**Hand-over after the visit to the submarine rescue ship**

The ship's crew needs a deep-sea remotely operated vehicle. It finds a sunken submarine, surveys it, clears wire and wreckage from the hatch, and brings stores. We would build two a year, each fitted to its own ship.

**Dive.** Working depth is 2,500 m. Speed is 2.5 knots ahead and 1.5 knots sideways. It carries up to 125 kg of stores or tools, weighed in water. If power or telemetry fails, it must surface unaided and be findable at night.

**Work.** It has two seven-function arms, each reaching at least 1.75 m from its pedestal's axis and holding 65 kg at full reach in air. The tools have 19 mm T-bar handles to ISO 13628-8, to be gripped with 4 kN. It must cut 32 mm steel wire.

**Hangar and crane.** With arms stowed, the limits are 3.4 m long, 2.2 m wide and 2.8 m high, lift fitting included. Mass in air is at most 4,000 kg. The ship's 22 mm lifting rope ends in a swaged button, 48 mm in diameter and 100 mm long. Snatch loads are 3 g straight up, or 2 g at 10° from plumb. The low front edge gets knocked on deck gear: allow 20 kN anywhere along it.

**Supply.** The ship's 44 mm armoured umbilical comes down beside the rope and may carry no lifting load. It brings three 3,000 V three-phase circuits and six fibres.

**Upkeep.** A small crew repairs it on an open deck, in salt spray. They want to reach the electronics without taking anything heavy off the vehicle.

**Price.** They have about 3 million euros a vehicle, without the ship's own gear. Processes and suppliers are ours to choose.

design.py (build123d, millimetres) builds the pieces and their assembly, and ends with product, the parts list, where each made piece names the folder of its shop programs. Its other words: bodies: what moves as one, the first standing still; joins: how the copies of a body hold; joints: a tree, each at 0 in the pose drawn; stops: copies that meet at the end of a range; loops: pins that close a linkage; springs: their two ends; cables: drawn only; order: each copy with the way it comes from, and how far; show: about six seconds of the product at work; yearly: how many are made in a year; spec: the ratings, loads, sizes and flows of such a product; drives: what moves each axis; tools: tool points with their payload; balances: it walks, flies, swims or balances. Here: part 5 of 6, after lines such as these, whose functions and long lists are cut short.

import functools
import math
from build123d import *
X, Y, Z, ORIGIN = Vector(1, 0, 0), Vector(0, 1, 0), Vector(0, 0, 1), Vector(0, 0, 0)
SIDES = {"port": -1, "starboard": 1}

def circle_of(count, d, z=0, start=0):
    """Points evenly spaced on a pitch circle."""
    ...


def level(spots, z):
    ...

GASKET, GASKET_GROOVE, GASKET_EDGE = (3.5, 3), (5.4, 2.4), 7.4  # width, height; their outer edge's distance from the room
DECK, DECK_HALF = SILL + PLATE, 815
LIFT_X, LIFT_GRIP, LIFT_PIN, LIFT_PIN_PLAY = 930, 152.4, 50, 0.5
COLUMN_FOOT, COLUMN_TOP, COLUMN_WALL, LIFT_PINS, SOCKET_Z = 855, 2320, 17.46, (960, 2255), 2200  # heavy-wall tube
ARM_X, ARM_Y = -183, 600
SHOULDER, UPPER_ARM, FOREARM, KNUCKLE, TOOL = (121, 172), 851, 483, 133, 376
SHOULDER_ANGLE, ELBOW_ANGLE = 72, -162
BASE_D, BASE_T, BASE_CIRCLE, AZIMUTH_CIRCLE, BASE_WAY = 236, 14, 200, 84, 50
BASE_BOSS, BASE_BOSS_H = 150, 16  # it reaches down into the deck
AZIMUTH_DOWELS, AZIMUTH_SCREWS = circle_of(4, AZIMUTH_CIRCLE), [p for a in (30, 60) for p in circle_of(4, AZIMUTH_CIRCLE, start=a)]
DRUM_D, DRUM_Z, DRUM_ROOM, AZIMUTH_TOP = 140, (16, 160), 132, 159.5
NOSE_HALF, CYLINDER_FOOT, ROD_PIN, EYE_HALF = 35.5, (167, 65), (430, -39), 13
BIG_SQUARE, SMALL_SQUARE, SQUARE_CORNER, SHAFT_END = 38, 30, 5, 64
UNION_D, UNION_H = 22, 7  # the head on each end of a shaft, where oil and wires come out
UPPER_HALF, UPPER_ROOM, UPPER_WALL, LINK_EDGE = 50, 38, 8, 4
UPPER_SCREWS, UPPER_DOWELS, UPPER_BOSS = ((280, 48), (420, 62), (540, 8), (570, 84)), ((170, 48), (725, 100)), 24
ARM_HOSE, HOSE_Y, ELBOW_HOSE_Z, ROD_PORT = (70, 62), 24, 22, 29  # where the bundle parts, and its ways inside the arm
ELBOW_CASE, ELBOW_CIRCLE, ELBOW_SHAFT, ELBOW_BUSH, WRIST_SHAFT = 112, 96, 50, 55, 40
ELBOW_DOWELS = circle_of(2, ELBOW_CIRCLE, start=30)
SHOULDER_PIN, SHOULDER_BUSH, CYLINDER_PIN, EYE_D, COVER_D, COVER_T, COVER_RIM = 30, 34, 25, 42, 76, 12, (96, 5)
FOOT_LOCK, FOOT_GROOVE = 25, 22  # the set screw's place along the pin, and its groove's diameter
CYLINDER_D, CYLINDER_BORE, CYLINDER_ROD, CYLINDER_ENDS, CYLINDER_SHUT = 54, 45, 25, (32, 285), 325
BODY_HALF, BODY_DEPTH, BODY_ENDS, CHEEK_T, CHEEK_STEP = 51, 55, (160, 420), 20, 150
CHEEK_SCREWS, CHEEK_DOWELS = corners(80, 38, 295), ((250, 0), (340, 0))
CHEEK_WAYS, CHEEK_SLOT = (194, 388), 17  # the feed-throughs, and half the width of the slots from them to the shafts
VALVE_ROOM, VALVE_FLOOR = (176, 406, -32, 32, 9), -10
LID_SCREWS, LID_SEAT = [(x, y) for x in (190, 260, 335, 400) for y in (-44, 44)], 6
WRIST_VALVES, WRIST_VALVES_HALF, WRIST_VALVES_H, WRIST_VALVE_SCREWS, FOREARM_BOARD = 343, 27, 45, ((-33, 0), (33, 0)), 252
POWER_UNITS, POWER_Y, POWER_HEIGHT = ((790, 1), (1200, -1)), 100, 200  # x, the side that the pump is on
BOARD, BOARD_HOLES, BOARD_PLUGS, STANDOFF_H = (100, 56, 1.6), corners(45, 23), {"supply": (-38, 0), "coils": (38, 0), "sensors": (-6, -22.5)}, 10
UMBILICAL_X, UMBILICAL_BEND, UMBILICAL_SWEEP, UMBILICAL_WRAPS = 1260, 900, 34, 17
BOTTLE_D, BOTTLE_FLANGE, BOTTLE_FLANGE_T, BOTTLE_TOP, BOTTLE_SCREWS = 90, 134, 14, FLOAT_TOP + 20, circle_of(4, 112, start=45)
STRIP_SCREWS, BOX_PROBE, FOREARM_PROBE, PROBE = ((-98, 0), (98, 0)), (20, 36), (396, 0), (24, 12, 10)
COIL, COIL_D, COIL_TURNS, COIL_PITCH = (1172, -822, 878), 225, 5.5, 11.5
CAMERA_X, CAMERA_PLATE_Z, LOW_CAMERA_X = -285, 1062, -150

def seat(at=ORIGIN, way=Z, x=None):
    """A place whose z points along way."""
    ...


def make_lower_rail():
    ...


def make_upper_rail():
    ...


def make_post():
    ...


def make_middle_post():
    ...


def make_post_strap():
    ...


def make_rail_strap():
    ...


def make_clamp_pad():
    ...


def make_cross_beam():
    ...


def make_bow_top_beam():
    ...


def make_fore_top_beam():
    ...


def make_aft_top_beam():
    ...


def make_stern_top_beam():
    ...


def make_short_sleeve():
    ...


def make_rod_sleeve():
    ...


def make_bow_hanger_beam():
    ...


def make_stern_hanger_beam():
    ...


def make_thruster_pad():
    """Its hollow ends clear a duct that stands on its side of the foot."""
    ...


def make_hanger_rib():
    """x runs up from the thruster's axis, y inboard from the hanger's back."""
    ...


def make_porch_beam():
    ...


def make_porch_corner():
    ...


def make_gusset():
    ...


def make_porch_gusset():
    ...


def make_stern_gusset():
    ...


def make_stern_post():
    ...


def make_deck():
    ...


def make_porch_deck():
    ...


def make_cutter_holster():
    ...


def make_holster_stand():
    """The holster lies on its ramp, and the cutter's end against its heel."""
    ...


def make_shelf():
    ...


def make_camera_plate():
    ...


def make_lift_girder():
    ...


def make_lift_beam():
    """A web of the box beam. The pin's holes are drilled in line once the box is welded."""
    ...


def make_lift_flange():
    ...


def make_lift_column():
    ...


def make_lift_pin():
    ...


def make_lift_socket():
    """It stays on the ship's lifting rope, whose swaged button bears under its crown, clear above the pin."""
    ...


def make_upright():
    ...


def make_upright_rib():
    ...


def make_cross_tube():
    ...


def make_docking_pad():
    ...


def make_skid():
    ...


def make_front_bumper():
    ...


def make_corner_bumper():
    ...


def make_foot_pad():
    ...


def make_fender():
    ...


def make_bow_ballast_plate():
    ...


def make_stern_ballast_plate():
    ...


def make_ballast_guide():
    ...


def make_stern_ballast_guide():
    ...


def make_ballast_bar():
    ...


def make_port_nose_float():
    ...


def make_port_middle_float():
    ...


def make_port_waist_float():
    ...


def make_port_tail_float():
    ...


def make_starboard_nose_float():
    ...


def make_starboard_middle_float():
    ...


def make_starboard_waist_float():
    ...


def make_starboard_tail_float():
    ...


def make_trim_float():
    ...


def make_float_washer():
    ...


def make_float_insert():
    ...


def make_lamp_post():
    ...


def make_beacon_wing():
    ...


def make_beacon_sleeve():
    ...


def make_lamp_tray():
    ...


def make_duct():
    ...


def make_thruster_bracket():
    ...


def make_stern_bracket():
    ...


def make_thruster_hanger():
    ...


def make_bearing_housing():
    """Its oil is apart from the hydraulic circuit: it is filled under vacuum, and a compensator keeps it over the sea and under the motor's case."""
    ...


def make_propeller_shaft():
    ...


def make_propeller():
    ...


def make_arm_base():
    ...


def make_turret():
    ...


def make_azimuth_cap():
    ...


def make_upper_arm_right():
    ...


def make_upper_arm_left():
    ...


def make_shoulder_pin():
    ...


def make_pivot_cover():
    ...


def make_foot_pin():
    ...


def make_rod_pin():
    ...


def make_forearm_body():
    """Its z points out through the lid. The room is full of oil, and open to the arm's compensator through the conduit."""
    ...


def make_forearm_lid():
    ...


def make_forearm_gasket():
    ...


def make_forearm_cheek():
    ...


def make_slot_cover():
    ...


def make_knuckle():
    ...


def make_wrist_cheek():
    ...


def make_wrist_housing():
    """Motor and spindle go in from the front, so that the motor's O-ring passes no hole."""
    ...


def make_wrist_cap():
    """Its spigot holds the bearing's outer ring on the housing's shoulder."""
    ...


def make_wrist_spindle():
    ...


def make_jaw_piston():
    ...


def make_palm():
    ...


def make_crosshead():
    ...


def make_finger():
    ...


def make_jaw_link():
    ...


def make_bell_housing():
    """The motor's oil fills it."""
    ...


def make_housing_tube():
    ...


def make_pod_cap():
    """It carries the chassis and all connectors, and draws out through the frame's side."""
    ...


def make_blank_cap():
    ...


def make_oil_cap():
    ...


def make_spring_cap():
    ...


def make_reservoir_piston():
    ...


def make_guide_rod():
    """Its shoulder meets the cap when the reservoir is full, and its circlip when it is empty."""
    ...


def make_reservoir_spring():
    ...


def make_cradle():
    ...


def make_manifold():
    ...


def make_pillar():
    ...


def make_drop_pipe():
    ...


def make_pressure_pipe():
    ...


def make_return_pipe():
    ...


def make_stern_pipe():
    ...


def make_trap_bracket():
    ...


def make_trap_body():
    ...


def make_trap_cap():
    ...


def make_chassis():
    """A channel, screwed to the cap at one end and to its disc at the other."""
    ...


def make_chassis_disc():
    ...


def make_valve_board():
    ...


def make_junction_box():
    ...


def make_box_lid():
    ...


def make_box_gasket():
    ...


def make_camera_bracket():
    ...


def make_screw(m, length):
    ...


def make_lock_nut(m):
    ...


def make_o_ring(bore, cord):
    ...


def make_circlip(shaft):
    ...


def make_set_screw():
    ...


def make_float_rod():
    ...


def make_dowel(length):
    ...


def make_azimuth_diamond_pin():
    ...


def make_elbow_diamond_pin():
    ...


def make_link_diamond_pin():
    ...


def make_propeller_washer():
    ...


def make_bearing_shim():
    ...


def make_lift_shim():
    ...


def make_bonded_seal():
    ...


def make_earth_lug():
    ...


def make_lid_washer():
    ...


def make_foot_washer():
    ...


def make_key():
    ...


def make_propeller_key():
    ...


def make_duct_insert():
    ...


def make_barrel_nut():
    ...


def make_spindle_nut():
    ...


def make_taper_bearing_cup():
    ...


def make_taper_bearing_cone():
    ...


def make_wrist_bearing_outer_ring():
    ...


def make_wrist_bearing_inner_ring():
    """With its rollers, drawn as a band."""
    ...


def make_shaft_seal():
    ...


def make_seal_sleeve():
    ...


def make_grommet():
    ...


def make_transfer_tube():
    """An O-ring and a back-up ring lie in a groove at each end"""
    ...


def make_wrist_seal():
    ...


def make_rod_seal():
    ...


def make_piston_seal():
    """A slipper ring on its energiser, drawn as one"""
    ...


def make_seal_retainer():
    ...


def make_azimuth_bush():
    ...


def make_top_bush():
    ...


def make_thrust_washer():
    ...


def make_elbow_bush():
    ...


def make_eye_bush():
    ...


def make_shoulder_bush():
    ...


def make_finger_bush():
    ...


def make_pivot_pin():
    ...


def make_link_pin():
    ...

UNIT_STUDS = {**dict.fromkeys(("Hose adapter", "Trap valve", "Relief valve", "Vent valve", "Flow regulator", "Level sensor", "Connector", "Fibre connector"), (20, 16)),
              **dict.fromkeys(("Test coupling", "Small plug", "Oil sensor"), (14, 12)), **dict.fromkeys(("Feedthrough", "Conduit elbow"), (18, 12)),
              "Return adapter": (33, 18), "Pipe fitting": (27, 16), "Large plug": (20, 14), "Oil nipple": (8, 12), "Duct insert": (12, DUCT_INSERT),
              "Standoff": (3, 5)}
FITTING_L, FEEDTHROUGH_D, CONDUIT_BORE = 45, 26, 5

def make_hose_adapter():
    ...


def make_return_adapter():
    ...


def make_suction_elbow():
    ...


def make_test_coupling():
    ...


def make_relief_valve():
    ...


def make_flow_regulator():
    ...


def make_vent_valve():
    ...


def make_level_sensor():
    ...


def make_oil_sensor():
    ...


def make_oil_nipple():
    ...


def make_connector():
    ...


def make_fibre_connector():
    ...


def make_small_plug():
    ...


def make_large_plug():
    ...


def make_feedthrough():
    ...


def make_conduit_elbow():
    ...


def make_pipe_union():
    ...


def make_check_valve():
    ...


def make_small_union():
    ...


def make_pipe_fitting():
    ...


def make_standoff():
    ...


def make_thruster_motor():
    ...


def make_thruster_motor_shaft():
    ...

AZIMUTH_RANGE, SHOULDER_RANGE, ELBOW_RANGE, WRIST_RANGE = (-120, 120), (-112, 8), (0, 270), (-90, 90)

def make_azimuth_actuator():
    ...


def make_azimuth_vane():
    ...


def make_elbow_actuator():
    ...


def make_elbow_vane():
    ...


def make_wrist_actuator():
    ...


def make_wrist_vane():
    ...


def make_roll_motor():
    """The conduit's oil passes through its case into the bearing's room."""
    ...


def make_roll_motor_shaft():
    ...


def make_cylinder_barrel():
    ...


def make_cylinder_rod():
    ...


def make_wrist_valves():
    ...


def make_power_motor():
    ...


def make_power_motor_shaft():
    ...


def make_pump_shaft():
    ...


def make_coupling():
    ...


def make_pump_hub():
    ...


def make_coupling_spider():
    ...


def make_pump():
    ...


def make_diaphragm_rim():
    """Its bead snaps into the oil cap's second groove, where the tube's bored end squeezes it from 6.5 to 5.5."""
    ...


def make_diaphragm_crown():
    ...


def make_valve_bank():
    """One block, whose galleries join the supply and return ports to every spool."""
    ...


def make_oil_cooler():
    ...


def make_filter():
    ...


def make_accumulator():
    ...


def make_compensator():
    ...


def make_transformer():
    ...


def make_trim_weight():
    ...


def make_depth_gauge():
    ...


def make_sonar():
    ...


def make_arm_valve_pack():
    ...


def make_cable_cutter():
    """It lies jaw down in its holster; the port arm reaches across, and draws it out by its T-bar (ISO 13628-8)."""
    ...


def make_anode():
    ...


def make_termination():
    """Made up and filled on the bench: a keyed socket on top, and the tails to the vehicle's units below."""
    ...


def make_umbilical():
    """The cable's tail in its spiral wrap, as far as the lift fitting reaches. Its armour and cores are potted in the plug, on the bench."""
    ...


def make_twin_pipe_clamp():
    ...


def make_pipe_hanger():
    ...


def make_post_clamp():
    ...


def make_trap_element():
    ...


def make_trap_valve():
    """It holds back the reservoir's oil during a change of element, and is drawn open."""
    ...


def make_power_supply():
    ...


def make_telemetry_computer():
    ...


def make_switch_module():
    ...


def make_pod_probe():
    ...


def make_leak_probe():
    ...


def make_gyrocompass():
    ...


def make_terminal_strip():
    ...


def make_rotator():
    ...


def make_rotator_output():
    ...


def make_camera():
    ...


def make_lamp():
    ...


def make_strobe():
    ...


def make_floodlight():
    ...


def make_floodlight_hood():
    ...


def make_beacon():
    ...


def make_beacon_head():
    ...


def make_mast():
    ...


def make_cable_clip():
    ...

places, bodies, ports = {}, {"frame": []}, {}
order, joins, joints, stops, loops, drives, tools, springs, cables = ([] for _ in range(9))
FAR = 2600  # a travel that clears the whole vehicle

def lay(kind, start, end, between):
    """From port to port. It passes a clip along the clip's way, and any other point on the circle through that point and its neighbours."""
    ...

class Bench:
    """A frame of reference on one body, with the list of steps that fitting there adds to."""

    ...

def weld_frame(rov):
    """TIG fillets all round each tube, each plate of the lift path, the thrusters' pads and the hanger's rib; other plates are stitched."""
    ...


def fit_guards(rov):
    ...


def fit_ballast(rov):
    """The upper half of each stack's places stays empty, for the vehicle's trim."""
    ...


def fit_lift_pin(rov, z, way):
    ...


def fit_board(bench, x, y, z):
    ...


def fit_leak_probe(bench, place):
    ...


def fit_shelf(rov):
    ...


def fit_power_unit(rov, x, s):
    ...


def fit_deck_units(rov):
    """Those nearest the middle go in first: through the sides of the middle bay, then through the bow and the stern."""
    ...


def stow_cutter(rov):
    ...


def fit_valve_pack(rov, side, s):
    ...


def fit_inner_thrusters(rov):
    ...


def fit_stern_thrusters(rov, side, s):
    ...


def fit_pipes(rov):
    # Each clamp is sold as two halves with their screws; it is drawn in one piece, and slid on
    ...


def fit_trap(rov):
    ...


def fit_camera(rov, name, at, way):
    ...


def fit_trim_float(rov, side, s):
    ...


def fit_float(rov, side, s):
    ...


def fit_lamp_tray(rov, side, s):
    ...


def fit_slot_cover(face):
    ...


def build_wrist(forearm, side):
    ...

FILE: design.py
def wire_forearm(box):
    """The oil-filled conduit comes along one cheek from the elbow's shaft, and the tubes along the other; both go on to the wrist's shaft."""
    (rear, front), slot, inside = CHEEK_WAYS, SHAFT_END + UNION_H / 2, BODY_HALF - UNIT_STUDS["Feedthrough"][1]
    box.several("Feedthrough", [(x, BODY_HALF) for x in CHEEK_WAYS], Y, 40)
    box.step([box.copy("Conduit elbow", seat((x, -BODY_HALF), -Y, way)) for x, way in zip(CHEEK_WAYS, (-X, X))], -Y * 40)
    for kind, e in (("lead", -1), ("tubes", 1)):
        box.lay(kind, (UNION_D / 2, e * slot), (rear - FEEDTHROUGH_D / 2, e * slot))
        box.lay(kind, (front + FEEDTHROUGH_D / 2, e * slot), (FOREARM - UNION_D / 2, e * slot))
    supply, coils, sensors = (plug + X * FOREARM_BOARD for plug in level(BOARD_PLUGS.values(), VALVE_FLOOR + STANDOFF_H + BOARD[2]))
    face, top = WRIST_VALVES - WRIST_VALVES_HALF, Vector(WRIST_VALVES - 14, 12, VALVE_FLOOR + WRIST_VALVES_H)
    box.lay("wire", (rear - 4, -inside), (rear - 4, -12), (rear - 4, -12, supply.Z + 28), supply + Z * 28, supply)
    box.lay("wire", coils, coils + Z * 22, (face, -8, coils.Z + 22))
    box.lay("wire", sensors, sensors + Z * 42, (front, -14, sensors.Z + 42), (front, -14), (front, -inside))
    probe = Vector(FOREARM_PROBE[0], -8, VALVE_FLOOR + PROBE[2])
    box.lay("wire", probe, probe + Z * 50, sensors - X * 4.2 + Z * 48, sensors - X * 4.2)
    box.lay("tubes", (rear, inside), (rear, 12), (rear, 12, 42), (face, 12, 28))
    box.lay("tubes", top, top + Z * 22, (front, 12, top.Z + 22), (front, 12), (front, inside))


def fit_forearm(forearm, side):
    built = forearm.aside()
    box = built.on(seat(ORIGIN, Y, X))
    body = box.put("Forearm body")
    box.put("Wrist valves", Pos(WRIST_VALVES, 0, VALVE_FLOOR), Z * 100)
    box.screws(5, 20, [(WRIST_VALVES + x, y, VALVE_FLOOR + 10) for x, y in WRIST_VALVE_SCREWS], Z)
    fit_board(box, FOREARM_BOARD, 0, VALVE_FLOOR)
    fit_leak_probe(box, seat((*FOREARM_PROBE, VALVE_FLOOR), Z, Y))
    wire_forearm(box)
    box.put("Forearm gasket", Pos(Z * (BODY_DEPTH - GASKET_GROOVE[1])), Z * 50)
    box.put("Forearm lid", Pos(Z * BODY_DEPTH), Z * 50)
    box.screws(5, 16, level(LID_SCREWS, BODY_DEPTH + LID_SEAT), Z)
    box.bleed_screw(X * BODY_ENDS[0], -X)
    for e in (-1, 1):
        built.dowels(24, level(CHEEK_DOWELS, e * (BODY_HALF - 11)), Z * e, body)
    for e, bench in ((-1, built), (1, forearm)):
        cheek = bench.on(seat(Z * e * BODY_HALF, Z * e, X))
        cheek.put("Forearm cheek", Location(), Z * 100)
        cheek.screws(8, 20, level(CHEEK_SCREWS, CHEEK_T - 10), Z)
        fit_slot_cover(cheek.on(seat((FOREARM, 0, CHEEK_T), Z, -X)))
        if e < 0:
            built.take(build_wrist(built, side), side + " wrist", Z * 200)
            forearm.take(built, side + " forearm", -Z * 200)


def hose_upper_arm(upper, rod, side):
    """The bundle parts inside the shoulder: to the elbow's case, and to the neck of the cylinder's hollow rod."""
    upper.port(side + " arm", ARM_HOSE, Vector(-1, 1).normalized())
    level_off, case = ARM_HOSE[0] + ARM_HOSE[1] - HOSE_Y, X.rotate(Axis.Z, 150)
    upper.lay("elbow", (*ARM_HOSE, 5), (level_off, HOSE_Y, ELBOW_HOSE_Z), (ROD_PIN[0], HOSE_Y, ELBOW_HOSE_Z),
              *(case * r + (UPPER_ARM, 0, ELBOW_HOSE_Z) for r in (135, ELBOW_CASE / 2)))
    neck = Bench(upper.place.inverse() * rod.place * Pos(-ROD_PORT, CYLINDER_ROD / 2))
    upper.lay("cylinder", (*ARM_HOSE, -5), (level_off, HOSE_Y, -5), neck.point(Y * 55), neck.point(), onto=rod.body)

def fit_arm(rov, side, s):
    mount = rov.on(seat((ARM_X, s * ARM_Y, DECK), Z, -X))
    turret = mount.on(body=side + " azimuth")
    upright = turret.on(seat(ORIGIN, -Y, X))
    upper = upright.on(Pos(SHOULDER) * Rot(0, 0, SHOULDER_ANGLE), side + " shoulder")
    forearm = upper.on(Pos(X * UPPER_ARM) * Rot(0, 0, ELBOW_ANGLE), side + " elbow")
    mount.port(side + " azimuth", Z * BASE_T, -Z)

    base = mount.aside()
    turret.joint("frame", AZIMUTH_RANGE, at=Z * DRUM_ROOM / 2)
    base.diamond_pins("Azimuth diamond pin", Z * BASE_T, AZIMUTH_DOWELS, Z, base.put("Arm base"))
    turret.drive(base.unit("Azimuth actuator", "Azimuth vane", turret.body, Location(), Z * 50), 1050, 1170, 30)
    base.screws(10, 45, [p - Z * BASE_BOSS_H for p in AZIMUTH_SCREWS], -Z)
    base.put("Thrust washer", Pos(Z * DRUM_ROOM), Z * 60)
    mount.take(base, side + " arm base", Z * 40, X * FAR)
    mount.screws(16, 30, circle_of(6, BASE_CIRCLE, BASE_T, 30), Z)

    drum = turret.aside()
    shell = drum.put("Turret")
    drum.put("Top bush", Pos(Z * DRUM_ROOM), -Z * 150, press=[shell])
    drum.put("Azimuth bush", Pos(Z * DRUM_Z[0]), -Z * 60, press=[shell])
    for e in (-1, 1):
        drum.put("Shoulder bush", seat((SHOULDER[0], e * NOSE_HALF, SHOULDER[1]), Y * e), Y * e * 60, press=[shell])
    turret.take(drum, side + " turret", Z * 160, X * FAR)
    turret.put("Azimuth cap", Pos(Z * DRUM_Z[1]), Z * 100)
    turret.screws(12, 40, [Z * (DRUM_Z[1] + 17)], Z)

    span = Vector(SHOULDER) + Vector(ROD_PIN).rotate(Axis.Z, SHOULDER_ANGLE) - Vector(CYLINDER_FOOT)
    barrel = upright.aside(seat(CYLINDER_FOOT, Z, span), side + " barrel")
    rod = barrel.on(Pos(X * span.length), side + " rod")
    upper.joint(turret.body, SHOULDER_RANGE)
    barrel.joint(turret.body)
    rod.joint(barrel.body, kind="slide", axis=X)
    loops.append({"between": [rod.body, upper.body], "at": rod.point(), "axis": rod.way(Z)})
    eyes = barrel.step([barrel.copy("Cylinder barrel"), rod.copy("Cylinder rod")])
    upper.drive(eyes, 1800, 1880, 30)  # the least over its range
    for bench, eye in zip((barrel, rod), eyes):
        bench.put("Eye bush", Location(), Z * 40, press=[eye])
    upright.take(barrel, side + " cylinder", X * 500)
    hose_upper_arm(upper, rod, side)
    upright.put("Foot pin", Pos(CYLINDER_FOOT), Z * 150)
    turret.several("Set screw", [(CYLINDER_FOOT[0] + FOOT_GROOVE / 2 + 10, FOOT_LOCK, CYLINDER_FOOT[1])], X, 40)

    upper.put("Shoulder pin", Location(), Z * 150)
    left, right = upper.aside(), upper.aside()
    halves = left.put("Upper arm left"), right.put("Upper arm right")
    for e, bench, half in zip((-1, 1), (left, right), halves):
        bench.put("Elbow bush", seat(X * UPPER_ARM, Z * e), Z * e * 50, press=[half])
        bench.diamond_pins("Elbow diamond pin", Vector(UPPER_ARM, 0, e * UPPER_ROOM), ELBOW_DOWELS, -Z * e, half)
    left.dowels(24, level(UPPER_DOWELS[:1], -12), Z, halves[0])
    near, far = level(UPPER_DOWELS, 0)
    left.diamond_pins("Link diamond pin", near, [far - near], Z, halves[0])
    forearm.joint(upper.body, ELBOW_RANGE)
    forearm.drive(left.step([left.copy("Elbow actuator", Pos(X * UPPER_ARM)), forearm.copy("Elbow vane")], Z * 150), 970, 1050, 30)
    left.screws(6, 12, [p + X * UPPER_ARM for p in circle_of(6, ELBOW_CIRCLE, 6.5 - UPPER_HALF)], -Z)
    upper.take(left, side + " upper arm left", -Z * 120)
    upper.take(right, side + " upper arm right", Z * 120)
    upper.screws(8, 60, level(UPPER_SCREWS, UPPER_HALF - 8.5), Z)
    upper.screws(6, 12, [p + X * UPPER_ARM for p in circle_of(6, ELBOW_CIRCLE, UPPER_HALF - 6.5)], Z)
    pin = upper.put("Rod pin", seat(ROD_PIN, -Z * s), Z * s * 150)
    upper.put(f"Circlip {CYLINDER_PIN}", seat((*ROD_PIN, -s * (UPPER_HALF + 0.4)), -Z * s), -Z * s * 30, snap=[pin])
    for e in (-1, 1):
        upper.put("Pivot cover", seat(Z * e * UPPER_HALF, Z * e), Z * e * 50)
        upper.screws(8, 20, [Z * e * (UPPER_HALF + COVER_T - 8)], Z * e)
    fit_forearm(forearm, side)


def fit_vehicle():
    rov = Bench()
    weld_frame(rov)
    fit_guards(rov)
    rov.put("Lift column", Pos(X * LIFT_X), Z * FAR)
    fit_lift_pin(rov, LIFT_PINS[0], Y)
    fit_shelf(rov)
    for x, s in POWER_UNITS:
        fit_power_unit(rov, x, s)
    fit_deck_units(rov)
    for side, s in SIDES.items():
        fit_valve_pack(rov, side, s)
        fit_trim_float(rov, side, s)
    fit_inner_thrusters(rov)
    for side, s in SIDES.items():
        fit_stern_thrusters(rov, side, s)
    fit_pipes(rov)
    fit_trap(rov)
    fit_camera(rov, "upper", (CAMERA_X, 0, CAMERA_PLATE_Z), -Z)
    for side, s in SIDES.items():
        fit_arm(rov, side, s)
        fit_lamp_tray(rov, side, s)
    for side, s in SIDES.items():
        fit_float(rov, side, s)
    rov.put("Lift socket", Pos(LIFT_X, 0, SOCKET_Z), Z * 200)
    fit_lift_pin(rov, LIFT_PINS[1], X)
    rov.put("Umbilical", Pos(X * UMBILICAL_X), Z * FAR)
    rov.screws(8, 25, [p + (UMBILICAL_X, 0, BOTTLE_TOP + BOTTLE_FLANGE_T) for p in BOTTLE_SCREWS], Z)
    fit_camera(rov, "lower", (LOW_CAMERA_X, 0, DECK), Z)
    stow_cutter(rov)
    fit_ballast(rov)


fit_vehicle()


# ---- Hoses and cables on the frame: kind, from, to

RUNS = (
    # reservoir, pump, filter and manifold; back through cooler and filter
    ("suction", "port reservoir suction", "port pump suction"),
    ("suction", "starboard reservoir suction", "starboard pump suction"),
    ("main", "port pump pressure", "filter 3b", (1325, -750, 610), (1510, -725, 585)),
    ("main", "filter 3a", "pressure pipe aft", (1595, -660, 525), (1585, -525, 475), (1395, -495, 485), (1345, -635, 530)),
    ("main", "pressure pipe fore", "port drop 4", (460, -740, 220), (445, -675, 310), (620, -420, 365)),
    ("main", "port drop 1", "return pipe fore", (310, -460, 230), (385, -660, 260), (375, -725, 215)),
    ("main", "return pipe aft", "oil cooler 1a", (1425, -750, 740), (1605, -365, 525)),
    ("main", "oil cooler 1b", "filter 1a", (1580, -530, 540), (1570, -620, 520), (1505, -815, 715), (1475, -545, 610)),
    ("main", "filter 1b", "port reservoir return 1", (1310, -85, 695), (1275, -80, 725)),
    ("main", "starboard pump pressure", "filter 4b", (875, 655, 440), (1470, 745, 585)),
    ("main", "filter 4a", "starboard drop 4", (1380, 720, 640), (1240, 715, 560), (615, 550, 325), (530, 460, 280)),
    ("main", "starboard drop 1", "oil cooler 2a", (450, 410, 315), (1195, 345, 500), (1270, 380, 485)),
    ("main", "oil cooler 2b", "filter 2a", (1670, 350, 490), (1585, 475, 525)),
    ("main", "filter 2b", "starboard reservoir return 1", (1555, 520, 550), (1335, 55, 810)),
    # flushing loop through the coiled hose, the water trap and the stern pipe
    ("grey", "port valve 12", "coil in", (555, -545, 435), (675, -560, 460), (960, -690, 525)),
    ("grey", "coil out", "trap inlet 1", (885, -755, 635), (875, -720, 565), (865, -670, 540), (780, -620, 530)),
    ("grey", "trap outlet", "stern pipe fore", (1281, -816, 525), (1425, -735, 944), (1426, -741, 951)),
    ("hose", "stern pipe aft", "port reservoir drain 2", (1910, -770, 320), (1480, -200, 610), (1345, -100, 735)),
    # 3000 V, 110 V and fibres
    ("power", "termination starboard motor", "starboard motor", "starboard motor tail", (1090, -90, 720), (990, -300, 605), (1020, -370, 550),
     (945, -660, 490)),
    ("power", "termination port motor", "port motor", "port motor tail", (1425, 115, 695), (1405, 165, 660), (1300, 205, 555), (1315, 650, 505),
     (1310, 655, 500)),
    ("power", "termination transformer", "transformer 1a", "transformer tail", (1604, 439, 506), (1604, 443, 505)),
    ("cable", "transformer 1b", "port pod 110 V", (1475, 335, 450), (1140, -255, 550), (1035, -470, 550), (995, -555, 605), (940, -735, 700),
     (915, -805, 740)),
    ("cable", "transformer 1c", "starboard pod 110 V", (1673, 575, 506), (1430, 586, 604), (1171, 600, 641), (914, 732, 719), (754, 797, 737),
     (741, 806, 755)),
    ("lead", "termination port fibre", "port pod fibre", "port fibre tail", (1030, -255, 740), (960, -690, 735), (845, -780, 745)),
    ("lead", "termination starboard fibre", "starboard pod fibre", "starboard fibre tail", (1000, 345, 920), (880, 805, 895)),
    # earth straps of the 3000 V units
    ("earth", "termination earth", "termination stud", "earth tail"),
    ("earth", "starboard motor earth", "starboard motor stud"),
    ("earth", "port motor earth", "port motor stud"),
    ("earth", "transformer earth", "transformer stud", (1950, 785, 250)),
    # thrusters
    ("hose", "port valve 1", "bow vertical a", (180, -479, 481)),
    ("hose", "port valve 2", "bow vertical b", (205, -475, 545)),
    ("hose", "port valve 3", "bow lateral a", (215, -535, 450), (310, -205, 760)),
    ("hose", "port valve 4", "bow lateral b", (300, -425, 560), (250, -255, 760)),
    ("hose", "port valve 5", "port lower a", (260, -555, 540), (290, -565, 575), (525, -575, 485), (1235, -600, 455), (1435, -615, 480)),
    ("hose", "port valve 6", "port lower b", (345, -515, 325), (475, -520, 415), (615, -645, 495), (810, -575, 525), (1310, -520, 540),
     (1355, -515, 630)),
    ("hose", "port valve 7", "port upper a", (330, -565, 530), (355, -600, 590), (465, -705, 585), (670, -620, 905), (970, -690, 1000),
     (1290, -790, 1115), (1430, -790, 1175), (1700, -730, 1215)),
    ("hose", "port valve 8", "port upper b", (395, -560, 460), (480, -600, 495), (490, -685, 550), (890, -540, 680), (1095, -635, 930),
     (1170, -690, 1005), (1330, -750, 1130), (1470, -750, 1185), (1700, -690, 1225)),
    ("hose", "starboard valve 1", "stern vertical a", (510, 375, 400), (1125, 205, 560), (1260, 175, 550), (1385, 100, 650)),
    ("hose", "starboard valve 2", "stern vertical b", (635, 350, 485), (1310, 160, 515), (1435, 90, 480)),
    ("hose", "starboard valve 3", "stern lateral a", (345, 460, 500), (580, 280, 475), (990, 95, 465), (1180, 30, 490), (1455, -70, 475)),
    ("hose", "starboard valve 4", "stern lateral b", (420, 465, 435), (995, 285, 480), (1385, -5, 485), (1650, -150, 445)),
    ("hose", "starboard valve 5", "starboard lower a", (400, 545, 465), (545, 605, 480), (1285, 525, 560), (1365, 530, 610)),
    ("hose", "starboard valve 6", "starboard lower b", (470, 525, 580), (1345, 550, 650), (1840, 630, 835)),
    ("hose", "starboard valve 7", "starboard upper a", (380, 530, 345), (745, 690, 530), (1115, 765, 875), (1360, 780, 1145), (1590, 750, 1185)),
    ("hose", "starboard valve 8", "starboard upper b", (450, 540, 375), (590, 635, 470), (850, 745, 615), (1070, 760, 920),
     (1350, 745, 1146), (1545, 735, 1200), (1680, 705, 1210)),
    # case drains
    ("drain", "bow vertical c", "port reservoir drain 6", (865, -5, 750), (1125, -85, 720)),
    ("drain", "bow lateral c", "port reservoir drain 5", (655, -205, 770), (1070, -100, 845)),
    ("drain", "port lower c", "port reservoir drain 3", (1765, -555, 805), (1380, -125, 715), (1310, -105, 730)),
    ("drain", "port upper c", "port reservoir drain 4", (1770, -620, 1340), (1515, -570, 1035), (1395, -185, 855), (1360, -130, 846)),
    ("drain", "port pump drain", "port reservoir drain 1", (1335, -130, 600), (1185, 0, 630)),
    ("drain", "stern vertical c", "starboard reservoir drain 4", (1645, 40, 715), (1530, 60, 730)),
    ("drain", "stern lateral c", "starboard reservoir drain 5", (1710, -220, 530), (1365, 50, 710)),
    ("drain", "starboard lower c", "starboard reservoir drain 3", (1670, 565, 715), (1275, 140, 620), (1145, 55, 620)),
    ("drain", "starboard upper c", "starboard reservoir drain 2", (1630, 575, 1110), (1400, 275, 868), (1205, 115, 880)),
    ("drain", "starboard pump drain", "starboard reservoir drain 1", (985, 310, 590), (1075, 115, 760), (1095, 115, 785)),
    # arms and cutter, with a loop of slack each
    ("hose", "port drop 2", "arm valve pack 1e", (250, -481, 221), (273, -470, 312), (334, -454, 373), (364, -406, 497), (313, -418, 538)),
    ("hose", "port drop 3", "arm valve pack 1g", (300, -475, 280), (390, -605, 475), (275, -410, 605)),
    ("hose", "arm valve pack 1h", "accumulator 1a", (340, -330, 540), (410, -350, 510)),
    ("arm", "arm valve pack 1c", "port arm", (20, -560, 680), (-95, -630, 435)),
    ("azimuth", "arm valve pack 1a", "port azimuth", (35, -370, 530), (-5, -355, 500), (-210, -220, 85), (-190, -465, 55)),
    ("hose", "starboard drop 2", "arm valve pack 2f", (235, 475, 225), (320, 515, 395), (410, 505, 555)),
    ("hose", "starboard drop 3", "arm valve pack 2h", (415, 485, 505), (340, 465, 545)),
    ("hose", "arm valve pack 2g", "accumulator 2a", (350, 360, 545), (415, 370, 485)),
    ("arm", "arm valve pack 2d", "starboard arm", (145, 450, 695), (45, 535, 705), (-80, 585, 455)),
    ("azimuth", "arm valve pack 2b", "starboard azimuth", (25, 430, 585), (25, 435, 440), (60, 440, 415), (-175, 345, 120), (-200, 535, 50)),
    ("hose", "starboard valve 9", "cable cutter a", (345, 510, 395), (315, 310, 510), (50, 130, 640), (-10, 190, 930), (-40, 330, 830),
     (-70, 350, 430), (-220, 330, 400), (-370, 265, 445)),
    ("hose", "starboard valve 10", "cable cutter b", (435, 525, 535), (275, 225, 600), (40, 100, 640), (-35, 170, 900), (-70, 310, 800),
     (-100, 325, 480), (-240, 295, 450), (-400, 235, 470)),
    # valve coils, the arms' 24 V and RS-485, and the oil's pressure, heat and level
    ("cable", "port pod coils", "port coils", (580, -805, 655), (300, -790, 560)),
    ("cable", "port pod arm", "arm valve pack 1f", (725, -825, 790), (470, -545, 640), (225, -310, 510)),
    ("lead", "port pod gauge", "port gauge 1", (660, -725, 615), (585, -680, 490), (430, -590, 400)),
    ("lead", "port pod level", "port reservoir level", (750, -805, 755), (955, -780, 755)),
    ("cable", "starboard pod coils", "starboard coils", (580, 805, 645), (520, 800, 580)),
    ("cable", "starboard pod arm", "arm valve pack 2e", (650, 820, 820), (350, 465, 620)),
    ("lead", "starboard pod gauge", "starboard gauge 1", (535, 715, 635), (465, 560, 420)),
    ("lead", "starboard pod level", "starboard reservoir level", (1030, 820, 735)),
    # compensation: boxes, transformer and termination, power motors, each arm, and the thrusters' bearings
    ("oil", "compensator 2a", "port box oil", (1200, -105, 500), (865, -5, 560)),
    ("oil", "compensator 2c", "starboard box oil", (1250, -65, 495), (830, -20, 575), (815, -65, 625)),
    ("oil", "compensator 5a", "transformer 1d"),
    ("oil", "termination oil", "transformer 1e", "oil tail", (1410, 80, 815), (1665, 710, 430)),
    ("oil", "compensator 4a", "starboard motor oil", (1220, -510, 390)),
    ("oil", "compensator 6a", "port motor oil", (1390, 540, 315), (1305, 580, 275)),
    ("oil", "compensator 8a", "arm valve pack 1d", (1600, -410, 460), (720, -310, 490), (430, -400, 485)),
    ("oil", "compensator 7a", "arm valve pack 2c", (1240, 435, 490), (1010, 380, 465), (385, 410, 490)),
    ("oil", "compensator 1a", "port upper oil", (2030, -325, 850), (2055, -465, 1115)),
    ("oil", "compensator 1d", "port lower oil", (2045, -590, 660), (2090, -805, 780)),
    ("oil", "compensator 1c", "stern lateral oil", (1820, -365, 485), (1715, -455, 510)),
    ("oil", "compensator 1b", "bow lateral oil", (1649, -237, 423), (703, -340, 557), (613, -359, 600), (137, -532, 785)),
    ("oil", "compensator 3a", "starboard upper oil", (2055, 705, 1105), (2045, 785, 1235)),
    ("oil", "compensator 3b", "starboard lower oil", (1995, 550, 430), (2040, 535, 515), (2155, 525, 810)),
    ("oil", "compensator 3d", "stern vertical oil", (1770, -15, 855), (1805, -180, 935)),
    ("oil", "compensator 3c", "bow vertical oil", (1100, 80, 805), (585, -40, 850), (310, -135, 1005)),
    # the compensators' level sensors, four on each pod's bus
    ("lead", "port pod compensators", "compensator 4f", (875, -805, 815), (1155, -540, 590), (1370, -490, 470)),
    ("lead", "compensator 4e", "compensator 2f"),
    ("lead", "compensator 2e", "compensator 1f", (1575, -250, 405), (1830, -260, 420), (1950, -285, 400)),
    ("lead", "compensator 1e", "compensator 8e", (2010, -235, 415), (2010, -380, 415)),
    ("lead", "starboard pod compensators", "compensator 6f", (1000, 720, 630), (1145, 540, 595), (1260, 435, 520)),
    ("lead", "compensator 6e", "compensator 7f", (1571, 321, 411), (1566, 374, 412), (1560, 394, 415)),
    ("lead", "compensator 7e", "compensator 3f", (1570, 465, 410), (1955, 490, 395)),
    ("lead", "compensator 3e", "compensator 5f"),
    # from each pod to its box, and on to lamps, beacons, cameras, sensors and pumps; each lead that pans hangs in a loop behind its head
    ("cable", "port pod power", "port box power", (715, -805, 755), (635, -515, 665)),
    ("cable", "port pod signals", "port box signals", (675, -820, 785), (620, -520, 715)),
    ("lead", "port lamp 1", "port box lamp 1", (-215, -890, 1680), (-210, -890, 1695), "port clip 1b", "port clip 2b", "port clip 3b",
     (-260, -835, 1170), (-80, -805, 1030), (55, -570, 580), (275, -350, 725)),
    ("lead", "port lamp 2", "port box lamp 2", (-295, -845, 1655), (-305, -875, 1680), (-220, -935, 1655), (-210, -890, 1660), (-205, -880, 1695),
     "port clip 1a", "port clip 2a", "port clip 3a", (-285, -915, 1390), (-205, -820, 1155), (-35, -765, 1020), (10, -620, 640), (200, -460, 655)),
    ("lead", "port lamp 3", "port box lamp 3", (-445, -355, 1235), (-100, -445, 1055), (50, -435, 615)),
    ("lead", "port lamp 4", "port box lamp 4", (-75, -795, 1035), (80, -520, 580), (325, -405, 710)),
    ("cable", "port floodlight", "port box floodlight", (-55, -785, 1035), (80, -580, 585), (305, -355, 655)),
    ("lead", "port beacon", "port box beacon", "port clip 4b", (130, -845, 1345), (130, -825, 1235), (140, -785, 1115), (410, -580, 1000),
     (645, -240, 700), (795, -115, 650)),
    ("lead", "port box pan", "upper pan", (805, 15, 690), (310, 55, 800)),
    ("lead", "port box tilt", "upper tilt", (780, -30, 715), (685, -30, 725), (140, -125, 810), (0, -120, 625), (-140, -85, 790)),
    ("lead", "port box camera", "upper camera", (795, -45, 665), (560, -130, 810), (160, -150, 820), (20, -20, 560), (-110, 100, 745)),
    ("lead", "port box sensor", "depth gauge 1a"),
    ("lead", "port box pump", "port pump coil", (650, 205, 600), (690, 150, 565), (1115, -410, 500), (1155, -510, 460)),
    ("cable", "starboard pod power", "starboard box power", (960, 690, 730), (965, 610, 715), (925, 275, 640)),
    ("cable", "starboard pod signals", "starboard box signals", (925, 820, 845), (975, 600, 795)),
    ("lead", "starboard lamp 1", "starboard box lamp 1", (-215, 890, 1680), (-210, 890, 1695), "starboard clip 1b", "starboard clip 2b",
     "starboard clip 3b", (-280, 955, 1230), (-110, 815, 1095), (-70, 815, 1030), (75, 565, 570), (370, 405, 660), (1030, 35, 700), (1085, 20, 700),
     (1110, 10, 675)),
    ("lead", "starboard lamp 2", "starboard box lamp 2", (-295, 845, 1660), (-310, 875, 1680), (-220, 945, 1660), (-210, 890, 1665), (-205, 880, 1695),
     "starboard clip 1a", "starboard clip 2a", "starboard clip 3a", (-255, 835, 1160), (-50, 775, 1050), (75, 580, 585), (315, 465, 655),
     (620, 220, 655), (1090, -10, 700), (1110, -20, 680)),
    ("lead", "starboard lamp 3", "starboard box lamp 3", (-455, 355, 1245), (30, 470, 935), (-20, 505, 665), (395, 265, 650), (810, 95, 720),
     (1105, -5, 680), (1120, -35, 625)),
    ("lead", "starboard lamp 4", "starboard box lamp 4", (-66, 800, 1024), (43, 559, 613), (278, 409, 672), (1097, 26, 701), (1107, 29, 680)),
    ("cable", "starboard floodlight", "starboard box floodlight", (-30, 555, 1045), (620, 220, 780), (1145, 105, 725)),
    ("lead", "starboard beacon", "starboard box beacon", "starboard clip 4b", (130, 845, 1345), (130, 825, 1245), (135, 790, 1125), (645, 250, 690)),
    ("lead", "starboard box pan", "lower pan", (790, -20, 575), (730, -20, 515)),
    ("lead", "starboard box tilt", "lower tilt", (780, -10, 560), (570, 0, 460), (220, 115, 400), (100, 125, 190), (-25, 85, 300)),
    ("lead", "starboard box camera", "lower camera", (775, 10, 565), (570, 25, 475), (240, -100, 420), (115, -140, 175), (10, -125, 340)),
    ("lead", "starboard box sensor", "sonar 1a", (680, -160, 625), (540, -130, 595)),
    ("lead", "starboard box pump", "starboard pump coil", (1007, -203, 598), (1000, -188, 575), (903, 350, 440), (891, 440, 435), (850, 507, 434)))


def lay_runs():
    """The red hose is a hank that winds in and out again."""
    along = [k / 6 for k in range(round(6 * COIL_TURNS) + 1)]
    turns = [Vector(COIL) + Vector(COIL_D / 2 - 15 * min(t, COIL_TURNS - t), -COIL_PITCH * t).rotate(Axis.Y, -360 * t) for t in along]
    ports.update({"coil in": ("frame", turns[0], -Z), "coil out": ("frame", turns[-1], -Z)})
    lay("red", ("frame", turns[0], Z), ("frame", turns[-1], Z), turns[1:-1])
    for kind, start, end, *between in RUNS:
        lay(kind, ports[start], ports[end], between)


lay_runs()


def copies(piece, shape):
    return [place * shape for place in places[piece]]


if __name__ == "__main__":
    assembly = Compound(children=[
        *copies("Lower rail", make_lower_rail()),  # Lower rail
        *copies("Cross beam", make_cross_beam()),  # Cross beam
        *copies("Porch corner", make_porch_corner()),  # Porch corner
        *copies("Porch beam", make_porch_beam()),  # Porch beam
        *copies("Deck", make_deck()),  # Deck
        *copies("Porch deck", make_porch_deck()),  # Porch deck
        *copies("Holster stand", make_holster_stand()),  # Holster stand
        *copies("Cutter holster", make_cutter_holster()),  # Cutter holster
        *copies("Post", make_post()),  # Post
        *copies("Middle post", make_middle_post()),  # Middle post
        *copies("Shelf", make_shelf()),  # Shelf
        *copies("Lift girder", make_lift_girder()),  # Lift girder
        *copies("Lift flange", make_lift_flange()),  # Lift flange
        *copies("Lift beam", make_lift_beam()),  # Lift beam
        *copies("Upper rail", make_upper_rail()),  # Upper rail
        *copies("Bow top beam", make_bow_top_beam()),  # Bow top beam
        *copies("Short sleeve", make_short_sleeve()),  # Short sleeve
        *copies("Rod sleeve", make_rod_sleeve()),  # Rod sleeve
        *copies("Fore top beam", make_fore_top_beam()),  # Fore top beam
        *copies("Aft top beam", make_aft_top_beam()),  # Aft top beam
        *copies("Stern top beam", make_stern_top_beam()),  # Stern top beam
        *copies("Bow hanger beam", make_bow_hanger_beam()),  # Bow hanger beam
        *copies("Stern hanger beam", make_stern_hanger_beam()),  # Stern hanger beam
        *copies("Thruster pad", make_thruster_pad()),  # Thruster pad
        *copies("Hanger rib", make_hanger_rib()),  # Hanger rib
        *copies("Clamp pad", make_clamp_pad()),  # Clamp pad
        *copies("Camera plate", make_camera_plate()),  # Camera plate
        *copies("Trap bracket", make_trap_bracket()),  # Trap bracket
        *copies("Upright", make_upright()),  # Upright
        *copies("Upright rib", make_upright_rib()),  # Upright rib
        *copies("Gusset", make_gusset()),  # Gusset
        *copies("Porch gusset", make_porch_gusset()),  # Porch gusset
        *copies("Stern gusset", make_stern_gusset()),  # Stern gusset
        *copies("Stern post", make_stern_post()),  # Stern post
        *copies("Rail strap", make_rail_strap()),  # Rail strap
        *copies("Bow ballast plate", make_bow_ballast_plate()),  # Bow ballast plate
        *copies("Ballast guide", make_ballast_guide()),  # Ballast guide
        *copies("Stern ballast plate", make_stern_ballast_plate()),  # Stern ballast plate
        *copies("Stern ballast guide", make_stern_ballast_guide()),  # Stern ballast guide
        *copies("Cross tube", make_cross_tube()),  # Cross tube
        *copies("Docking pad", make_docking_pad()),  # Docking pad
        *copies("Skid", make_skid()),  # Skid
        *copies("Front bumper", make_front_bumper()),  # Front bumper
        *copies("Corner bumper", make_corner_bumper()),  # Corner bumper
        *copies("Foot pad", make_foot_pad()),  # Foot pad
        *copies("Post strap", make_post_strap()),  # Post strap
        *copies("Fender", make_fender()),  # Fender
        *copies("Lift column", make_lift_column()),  # Lift column
        *copies("Lift pin", make_lift_pin()),  # Lift pin
        *copies("Lift shim", make_lift_shim()),  # Lift shim
        *copies("Junction box", make_junction_box()),  # Junction box
        *copies("Terminal strip", make_terminal_strip()),  # Terminal strip
        *copies("Leak probe", make_leak_probe()),  # Leak probe
        *copies("Hose adapter", make_hose_adapter()),  # Hose adapter
        *copies("Connector", make_connector()),  # Connector
        *copies("Box gasket", make_box_gasket()),  # Box gasket
        *copies("Box lid", make_box_lid()),  # Box lid
        *copies("Lid washer", make_lid_washer()),  # Lid washer
        *copies("Bonded seal", make_bonded_seal()),  # Bonded seal
        *copies("Termination", make_termination()),  # Termination
        *copies("Earth lug", make_earth_lug()),  # Earth lug
        *copies("Housing tube", make_housing_tube()),  # Housing tube
        *copies("Pod cradle", make_cradle()),  # Pod cradle
        *copies("Barrel nut", make_barrel_nut()),  # Barrel nut
        *copies("Blank cap", make_blank_cap()),  # Blank cap
        *copies("Pod cap", make_pod_cap()),  # Pod cap
        *copies("Fibre connector", make_fibre_connector()),  # Fibre connector
        *copies("Vent valve", make_vent_valve()),  # Vent valve
        *copies("Chassis", make_chassis()),  # Chassis
        *copies("Chassis disc", make_chassis_disc()),  # Chassis disc
        *copies("Grommet", make_grommet()),  # Grommet
        *copies("Pod probe", make_pod_probe()),  # Pod probe
        *copies("Power supply", make_power_supply()),  # Power supply
        *copies("Telemetry computer", make_telemetry_computer()),  # Telemetry computer
        *copies("Switch module", make_switch_module()),  # Switch module
        *copies("Gyrocompass", make_gyrocompass()),  # Gyrocompass
        *copies("Standoff", make_standoff()),  # Standoff
        *copies("Valve board", make_valve_board()),  # Valve board
        *copies("Cradle", make_cradle()),  # Cradle
        *copies("Oil cap", make_oil_cap()),  # Oil cap
        *copies("Diaphragm rim", make_diaphragm_rim()),  # Diaphragm rim
        *copies("Diaphragm crown", make_diaphragm_crown()),  # Diaphragm crown
        *copies("Relief valve", make_relief_valve()),  # Relief valve
        *copies("Return adapter", make_return_adapter()),  # Return adapter
        *copies("Suction elbow", make_suction_elbow()),  # Suction elbow
        *copies("Reservoir piston", make_reservoir_piston()),  # Reservoir piston
        *copies("Guide rod", make_guide_rod()),  # Guide rod
        *copies("Reservoir spring", make_reservoir_spring()),  # Reservoir spring
        *copies("Spring cap", make_spring_cap()),  # Spring cap
        *copies("Level sensor", make_level_sensor()),  # Level sensor
        *copies("Large plug", make_large_plug()),  # Large plug
        *copies("Power motor", make_power_motor()),  # Power motor
        *copies("Power motor shaft", make_power_motor_shaft()),  # Power motor shaft
        *copies("Coupling", make_coupling()),  # Coupling
        *copies("Set screw", make_set_screw()),  # Set screw
        *copies("Coupling spider", make_coupling_spider()),  # Coupling spider
        *copies("Bell housing", make_bell_housing()),  # Bell housing
        *copies("Pump", make_pump()),  # Pump
        *copies("Pump shaft", make_pump_shaft()),  # Pump shaft
        *copies("Pump hub", make_pump_hub()),  # Pump hub
        *copies("Anode", make_anode()),  # Anode
        *copies("Accumulator", make_accumulator()),  # Accumulator
        *copies("Filter", make_filter()),  # Filter
        *copies("Compensator", make_compensator()),  # Compensator
        *copies("Arm valve pack", make_arm_valve_pack()),  # Arm valve pack
        *copies("Transformer", make_transformer()),  # Transformer
        *copies("Oil cooler", make_oil_cooler()),  # Oil cooler
        *copies("Depth gauge", make_depth_gauge()),  # Depth gauge
        *copies("Trim weight", make_trim_weight()),  # Trim weight
        *copies("Sonar", make_sonar()),  # Sonar
        *copies("Manifold", make_manifold()),  # Manifold
        *copies("Valve bank", make_valve_bank()),  # Valve bank
        *copies("Test coupling", make_test_coupling()),  # Test coupling
        *copies("Small plug", make_small_plug()),  # Small plug
        *copies("Flow regulator", make_flow_regulator()),  # Flow regulator
        *copies("Oil sensor", make_oil_sensor()),  # Oil sensor
        *copies("Pipe fitting", make_pipe_fitting()),  # Pipe fitting
        *copies("Drop pipe", make_drop_pipe()),  # Drop pipe
        *copies("Pipe union", make_pipe_union()),  # Pipe union
        *copies("Pillar", make_pillar()),  # Pillar
        *copies("Trim float", make_trim_float()),  # Trim float
        *copies("Float insert", make_float_insert()),  # Float insert
        *copies("Thruster bracket", make_thruster_bracket()),  # Thruster bracket
        *copies("Bearing housing", make_bearing_housing()),  # Bearing housing
        *copies("Propeller shaft", make_propeller_shaft()),  # Propeller shaft
        *copies("Taper bearing cup", make_taper_bearing_cup()),  # Taper bearing cup
        *copies("Taper bearing cone", make_taper_bearing_cone()),  # Taper bearing cone
        *copies("Key", make_key()),  # Key
        *copies("Seal sleeve", make_seal_sleeve()),  # Seal sleeve
        *copies("Shaft seal", make_shaft_seal()),  # Shaft seal
        *copies("Oil nipple", make_oil_nipple()),  # Oil nipple
        *copies("Bearing shim", make_bearing_shim()),  # Bearing shim
        *copies("Thruster motor", make_thruster_motor()),  # Thruster motor
        *copies("Thruster motor shaft", make_thruster_motor_shaft()),  # Thruster motor shaft
        *copies("Propeller key", make_propeller_key()),  # Propeller key
        *copies("Propeller", make_propeller()),  # Propeller
        *copies("Propeller washer", make_propeller_washer()),  # Propeller washer
        *copies("Black duct", make_duct()),  # Black duct
        *copies("Duct insert", make_duct_insert()),  # Duct insert
        *copies("Foot washer", make_foot_washer()),  # Foot washer
        *copies("Thruster hanger", make_thruster_hanger()),  # Thruster hanger
        *copies("Duct", make_duct()),  # Duct
        *copies("Stern bracket", make_stern_bracket()),  # Stern bracket
        *copies("Twin pipe clamp", make_twin_pipe_clamp()),  # Twin pipe clamp
        *copies("Pressure pipe", make_pressure_pipe()),  # Pressure pipe
        *copies("Return pipe", make_return_pipe()),  # Return pipe
        *copies("Check valve", make_check_valve()),  # Check valve
        *copies("Stern pipe", make_stern_pipe()),  # Stern pipe
        *copies("Pipe hanger", make_pipe_hanger()),  # Pipe hanger
        *copies("Post clamp", make_post_clamp()),  # Post clamp
        *copies("Small union", make_small_union()),  # Small union
        *copies("Trap body", make_trap_body()),  # Trap body
        *copies("Trap valve", make_trap_valve()),  # Trap valve
        *copies("Trap element", make_trap_element()),  # Trap element
        *copies("Trap cap", make_trap_cap()),  # Trap cap
        *copies("Rotator", make_rotator()),  # Rotator
        *copies("Rotator output", make_rotator_output()),  # Rotator output
        *copies("Camera bracket", make_camera_bracket()),  # Camera bracket
        *copies("Camera", make_camera()),  # Camera
        *copies("Azimuth actuator", make_azimuth_actuator()),  # Azimuth actuator
        *copies("Azimuth vane", make_azimuth_vane()),  # Azimuth vane
        *copies("Arm base", make_arm_base()),  # Arm base
        *copies("Thrust washer", make_thrust_washer()),  # Thrust washer
        *copies("Turret", make_turret()),  # Turret

        *copies("Top bush", make_top_bush()),  # Top bush
        *copies("Azimuth bush", make_azimuth_bush()),  # Azimuth bush
        *copies("Shoulder bush", make_shoulder_bush()),  # Shoulder bush
        *copies("Azimuth cap", make_azimuth_cap()),  # Azimuth cap
        *copies("Cylinder barrel", make_cylinder_barrel()),  # Cylinder barrel
        *copies("Cylinder rod", make_cylinder_rod()),  # Cylinder rod
        *copies("Eye bush", make_eye_bush()),  # Eye bush
        *copies("Foot pin", make_foot_pin()),  # Foot pin
        *copies("Shoulder pin", make_shoulder_pin()),  # Shoulder pin
        *copies("Upper arm left", make_upper_arm_left()),  # Upper arm left
        *copies("Upper arm right", make_upper_arm_right()),  # Upper arm right
        *copies("Elbow bush", make_elbow_bush()),  # Elbow bush
        *copies("Elbow actuator", make_elbow_actuator()),  # Elbow actuator
        *copies("Elbow vane", make_elbow_vane()),  # Elbow vane
        *copies("Rod pin", make_rod_pin()),  # Rod pin
        *copies("Pivot cover", make_pivot_cover()),  # Pivot cover
        *copies("Forearm body", make_forearm_body()),  # Forearm body
        *copies("Wrist valves", make_wrist_valves()),  # Wrist valves
        *copies("Feedthrough", make_feedthrough()),  # Feedthrough
        *copies("Conduit elbow", make_conduit_elbow()),  # Conduit elbow
        *copies("Forearm gasket", make_forearm_gasket()),  # Forearm gasket
        *copies("Forearm lid", make_forearm_lid()),  # Forearm lid
        *copies("Forearm cheek", make_forearm_cheek()),  # Forearm cheek
        *copies("Slot cover", make_slot_cover()),  # Slot cover
        *copies("Knuckle", make_knuckle()),  # Knuckle
        *copies("Wrist actuator", make_wrist_actuator()),  # Wrist actuator
        *copies("Wrist vane", make_wrist_vane()),  # Wrist vane
        *copies("Wrist housing", make_wrist_housing()),  # Wrist housing
        *copies("Roll motor", make_roll_motor()),  # Roll motor
        *copies("Roll motor shaft", make_roll_motor_shaft()),  # Roll motor shaft
        *copies("Transfer tube", make_transfer_tube()),  # Transfer tube
        *copies("Wrist spindle", make_wrist_spindle()),  # Wrist spindle
        *copies("Wrist cap", make_wrist_cap()),  # Wrist cap
        *copies("Wrist seal", make_wrist_seal()),  # Wrist seal
        *copies("Wrist bearing outer ring", make_wrist_bearing_outer_ring()),  # Wrist bearing outer ring
        *copies("Wrist bearing inner ring", make_wrist_bearing_inner_ring()),  # Wrist bearing inner ring
        *copies("Spindle nut", make_spindle_nut()),  # Spindle nut
        *copies("Palm", make_palm()),  # Palm
        *copies("Rod seal", make_rod_seal()),  # Rod seal
        *copies("Seal retainer", make_seal_retainer()),  # Seal retainer
        *copies("Jaw piston", make_jaw_piston()),  # Jaw piston
        *copies("Piston seal", make_piston_seal()),  # Piston seal
        *copies("Crosshead", make_crosshead()),  # Crosshead
        *copies("Finger", make_finger()),  # Finger
        *copies("Finger bush", make_finger_bush()),  # Finger bush
        *copies("Pivot pin", make_pivot_pin()),  # Pivot pin
        *copies("Jaw link", make_jaw_link()),  # Jaw link
        *copies("Link pin", make_link_pin()),  # Link pin
        *copies("Wrist cheek", make_wrist_cheek()),  # Wrist cheek
        *copies("Lamp tray", make_lamp_tray()),  # Lamp tray
        *copies("Floodlight", make_floodlight()),  # Floodlight
        *copies("Floodlight hood", make_floodlight_hood()),  # Floodlight hood
        *copies("Lamp", make_lamp()),  # Lamp
        *copies("Port nose float", make_port_nose_float()),  # Port nose float
        *copies("Port middle float", make_port_middle_float()),  # Port middle float
        *copies("Port waist float", make_port_waist_float()),  # Port waist float
        *copies("Port tail float", make_port_tail_float()),  # Port tail float
        *copies("Float rod", make_float_rod()),  # Float rod
        *copies("Float washer", make_float_washer()),  # Float washer
        *copies("Beacon sleeve", make_beacon_sleeve()),  # Beacon sleeve
        *copies("Beacon wing", make_beacon_wing()),  # Beacon wing
        *copies("Beacon", make_beacon()),  # Beacon
        *copies("Beacon head", make_beacon_head()),  # Beacon head
        *copies("Lamp post", make_lamp_post()),  # Lamp post
        *copies("Strobe", make_strobe()),  # Strobe
        *copies("Mast", make_mast()),  # Mast
        *copies("Cable clip", make_cable_clip()),  # Cable clip
        *copies("Starboard nose float", make_starboard_nose_float()),  # Starboard nose float
        *copies("Starboard middle float", make_starboard_middle_float()),  # Starboard middle float
        *copies("Starboard waist float", make_starboard_waist_float()),  # Starboard waist float
        *copies("Starboard tail float", make_starboard_tail_float()),  # Starboard tail float
        *copies("Lift socket", make_lift_socket()),  # Lift socket
        *copies("Umbilical", make_umbilical()),  # Umbilical
        *copies("Cable cutter", make_cable_cutter()),  # Cable cutter
        *copies("Ballast bar", make_ballast_bar()),  # Ballast bar
        *copies("Circlip 12", make_circlip(12)),  # Circlip 12
        *copies("Circlip 20", make_circlip(20)),  # Circlip 20
        *copies("Circlip 25", make_circlip(25)),  # Circlip 25
        *copies("Circlip 50", make_circlip(50)),  # Circlip 50
        *copies("Azimuth diamond pin", make_azimuth_diamond_pin()),  # Azimuth diamond pin
        *copies("Elbow diamond pin", make_elbow_diamond_pin()),  # Elbow diamond pin
        *copies("Link diamond pin", make_link_diamond_pin()),  # Link diamond pin
        *copies("Dowel 10x16", make_dowel(16)),  # Dowel 10x16
        *copies("Dowel 10x24", make_dowel(24)),  # Dowel 10x24
        *copies("Lock nut M8", make_lock_nut(8)),  # Lock nut M8
        *copies("Lock nut M10", make_lock_nut(10)),  # Lock nut M10
        *copies("Lock nut M12", make_lock_nut(12)),  # Lock nut M12
        *copies("Lock nut M16", make_lock_nut(16)),  # Lock nut M16
        *copies("O-ring 55x3", make_o_ring(55, 3)),  # O-ring 55x3
        *copies("O-ring 60x3", make_o_ring(60, 3)),  # O-ring 60x3
        *copies("O-ring 75x3", make_o_ring(75, 3)),  # O-ring 75x3
        *copies("O-ring 90x3", make_o_ring(90, 3)),  # O-ring 90x3
        *copies("O-ring 91x3", make_o_ring(91, 3)),  # O-ring 91x3
        *copies("O-ring 127x3", make_o_ring(127, 3)),  # O-ring 127x3
        *copies("O-ring 140x3", make_o_ring(140, 3)),  # O-ring 140x3
        *copies("O-ring 218x5", make_o_ring(218, 5)),  # O-ring 218x5
        *copies("Screw M3x6", make_screw(3, 6)),  # Screw M3x6
        *copies("Screw M4x10", make_screw(4, 10)),  # Screw M4x10
        *copies("Screw M4x12", make_screw(4, 12)),  # Screw M4x12
        *copies("Screw M4x16", make_screw(4, 16)),  # Screw M4x16
        *copies("Screw M5x16", make_screw(5, 16)),  # Screw M5x16
        *copies("Screw M5x20", make_screw(5, 20)),  # Screw M5x20
        *copies("Screw M6x12", make_screw(6, 12)),  # Screw M6x12
        *copies("Screw M6x16", make_screw(6, 16)),  # Screw M6x16
        *copies("Screw M6x20", make_screw(6, 20)),  # Screw M6x20
        *copies("Screw M6x30", make_screw(6, 30)),  # Screw M6x30
        *copies("Screw M6x35", make_screw(6, 35)),  # Screw M6x35
        *copies("Screw M6x40", make_screw(6, 40)),  # Screw M6x40
        *copies("Screw M8x16", make_screw(8, 16)),  # Screw M8x16
        *copies("Screw M8x20", make_screw(8, 20)),  # Screw M8x20
        *copies("Screw M8x25", make_screw(8, 25)),  # Screw M8x25
        *copies("Screw M8x35", make_screw(8, 35)),  # Screw M8x35
        *copies("Screw M8x45", make_screw(8, 45)),  # Screw M8x45
        *copies("Screw M8x50", make_screw(8, 50)),  # Screw M8x50
        *copies("Screw M8x60", make_screw(8, 60)),  # Screw M8x60
        *copies("Screw M10x20", make_screw(10, 20)),  # Screw M10x20
        *copies("Screw M10x40", make_screw(10, 40)),  # Screw M10x40
        *copies("Screw M10x45", make_screw(10, 45)),  # Screw M10x45
        *copies("Screw M10x65", make_screw(10, 65)),  # Screw M10x65
        *copies("Screw M10x90", make_screw(10, 90)),  # Screw M10x90
        *copies("Screw M10x100", make_screw(10, 100)),  # Screw M10x100
        *copies("Screw M12x30", make_screw(12, 30)),  # Screw M12x30
        *copies("Screw M12x40", make_screw(12, 40)),  # Screw M12x40
        *copies("Screw M12x50", make_screw(12, 50)),  # Screw M12x50
        *copies("Screw M12x60", make_screw(12, 60)),  # Screw M12x60
        *copies("Screw M12x65", make_screw(12, 65)),  # Screw M12x65
        *copies("Screw M12x90", make_screw(12, 90)),  # Screw M12x90
        *copies("Screw M12x120", make_screw(12, 120)),  # Screw M12x120
        *copies("Screw M16x30", make_screw(16, 30)),  # Screw M16x30
    ])


AL, AL_SHEET, STAINLESS, TITANIUM, ACETAL = "aluminium 6061-T6", "aluminium 5052-H32", "stainless steel 316", "titanium grade 2", "acetal (POM)"
DUPLEX = "stainless steel 2205"
FRAME_PAINT, YELLOW, ARM_GREY, ANODISED = "#2b2b31 paint", "#d2cf3e paint", "#8c8c8c blasted titanium", "#1c1c20 anodised"
MADE = (
    (AL, FRAME_PAINT, "Lower rail, Upper rail, Post, Cross beam, Bow top beam, Fore top beam, Aft top beam, Stern top beam, Bow hanger beam, "
                      "Stern hanger beam, Thruster pad, Short sleeve, Rod sleeve, Porch beam, Porch corner, Gusset, "
                      "Porch gusset, Stern gusset, Stern post, Deck, Porch deck, Shelf, Camera plate, Lift beam, Upright, Cross tube, Bow ballast plate, "
                      "Stern ballast plate, Beacon wing, Beacon sleeve, Middle post, Post strap, Clamp pad, Lift girder, Lift flange, "
                      "Hanger rib, Upright rib, Cutter holster, Holster stand, Rail strap, Stern ballast guide"),
    (AL, "light grey paint", "Docking pad, Ballast guide, Trap bracket"),
    (AL, YELLOW, "Thruster bracket, Stern bracket, Thruster hanger, Bearing housing"),
    (AL, ANODISED, "Arm base, Bell housing, Housing tube, Pod cap, Blank cap, Oil cap, Spring cap, Reservoir piston, Manifold, Junction box"),
    (AL, "anodised aluminium", "Trap body"),
    (AL_SHEET, YELLOW, "Lamp tray"),
    (AL_SHEET, ANODISED, "Camera bracket"),
    (AL_SHEET, "aluminium", "Chassis"),
    ("foam", FRAME_PAINT, "Trim float"),
    ("foam", YELLOW, ", ".join(f"{side.capitalize()} {block} float" for side in SIDES for block in ("nose", "middle", "waist", "tail"))),
    ("HDPE", "white plastic", "Skid, Front bumper, Corner bumper, Foot pad"),
    ("HDPE", "#b5401c plastic", "Fender"),
    ("HDPE", "black plastic", "Cradle"),
    ("HDPE", "#1d4484 plastic", "Duct"),
    ("aluminium A356", ANODISED, "Propeller"),
    (ACETAL, "white plastic", "Trap cap, Chassis disc"),
    ("mild steel S235", "#6b5238 paint", "Ballast bar"),
    (DUPLEX, "#55524e blasted steel", "Lift column"),
    (DUPLEX, "stainless steel", "Rod pin"),
    (STAINLESS, "#55524e blasted steel", "Lift pin, Lift socket"),
    (STAINLESS, "stainless steel", "Float washer, Float insert, Lamp post, Propeller shaft, Shoulder pin, Pivot cover, "
                                   "Foot pin, Jaw link, Guide rod, Pillar, Drop pipe, Pressure pipe, Return pipe, Stern pipe"),
    (STAINLESS, "#8c8c8c blasted steel", "Slot cover"),
    ("phosphor bronze", "bronze", "Jaw piston, Crosshead"),
    (TITANIUM, ARM_GREY, "Turret, Azimuth cap, Upper arm left, Upper arm right, Forearm body, Forearm lid, Forearm cheek, Knuckle, Wrist cheek, "
                         "Wrist housing, Wrist cap, Wrist spindle, Palm, Finger"),
    ("stainless steel 304", "stainless steel", "Reservoir spring"),
    ("rubber NBR", "black rubber", "Forearm gasket, Box gasket"),
    ("acrylic", "clear", "Box lid"),
    ("FR4", "green", "Valve board"))
# What is sold, its material, and for each of its pieces the finish and the grams.
BOUGHT = (
    ("hydraulic axial piston motor 28 cm3, 250 bar, hollow keyed shaft, 6 bar shaft seal, case drain", "steel",
     {"Thruster motor": (YELLOW, 9500), "Thruster motor shaft": ("steel", 320)}),
    ("taper roller bearing 32006, 30 x 55 x 17", "steel", {"Taper bearing cup": ("steel", 45), "Taper bearing cone": ("steel", 130)}),
    ("crossed roller bearing 60 x 90 x 13, split outer ring", "steel", {"Wrist bearing outer ring": ("steel", 160), "Wrist bearing inner ring": ("steel", 140)}),
    ("self-locking slotted round nut M60x2, 80 x 11", "steel", {"Spindle nut": ("steel", 170)}),
    ("rotary shaft seal 35 x 52 x 7, pressure type 5 bar, nbr, stainless spring", "rubber NBR", {"Shaft seal": ("black rubber", 10)}),
    ("seal sleeve 30 x 35 x 20, ceramic coated and ground, with an O-ring in its bore", STAINLESS, {"Seal sleeve": ("dark grey paint", 40)}),
    ("transfer tube 7 x 11.4 with O-rings and back-up rings, 350 bar", STAINLESS, {"Transfer tube": ("stainless steel", 2.5)}),
    ("rotary shaft seal 65 x 80 x 8, pressure type 5 bar, nbr, stainless spring", "rubber NBR", {"Wrist seal": ("black rubber", 15)}),
    ("hydraulic rod seal 16 x 24 x 5, polyurethane u-cup, 400 bar", "polyurethane 93 shore a", {"Rod seal": ("blue", 1.21)}),
    ("double-acting piston seal 36 x 28.5 x 3.2, ISO 7425-1, polyurethane ring on a nitrile energiser, 400 bar", "polyurethane 98 shore a",
     {"Piston seal": ("blue", 1.2)}),
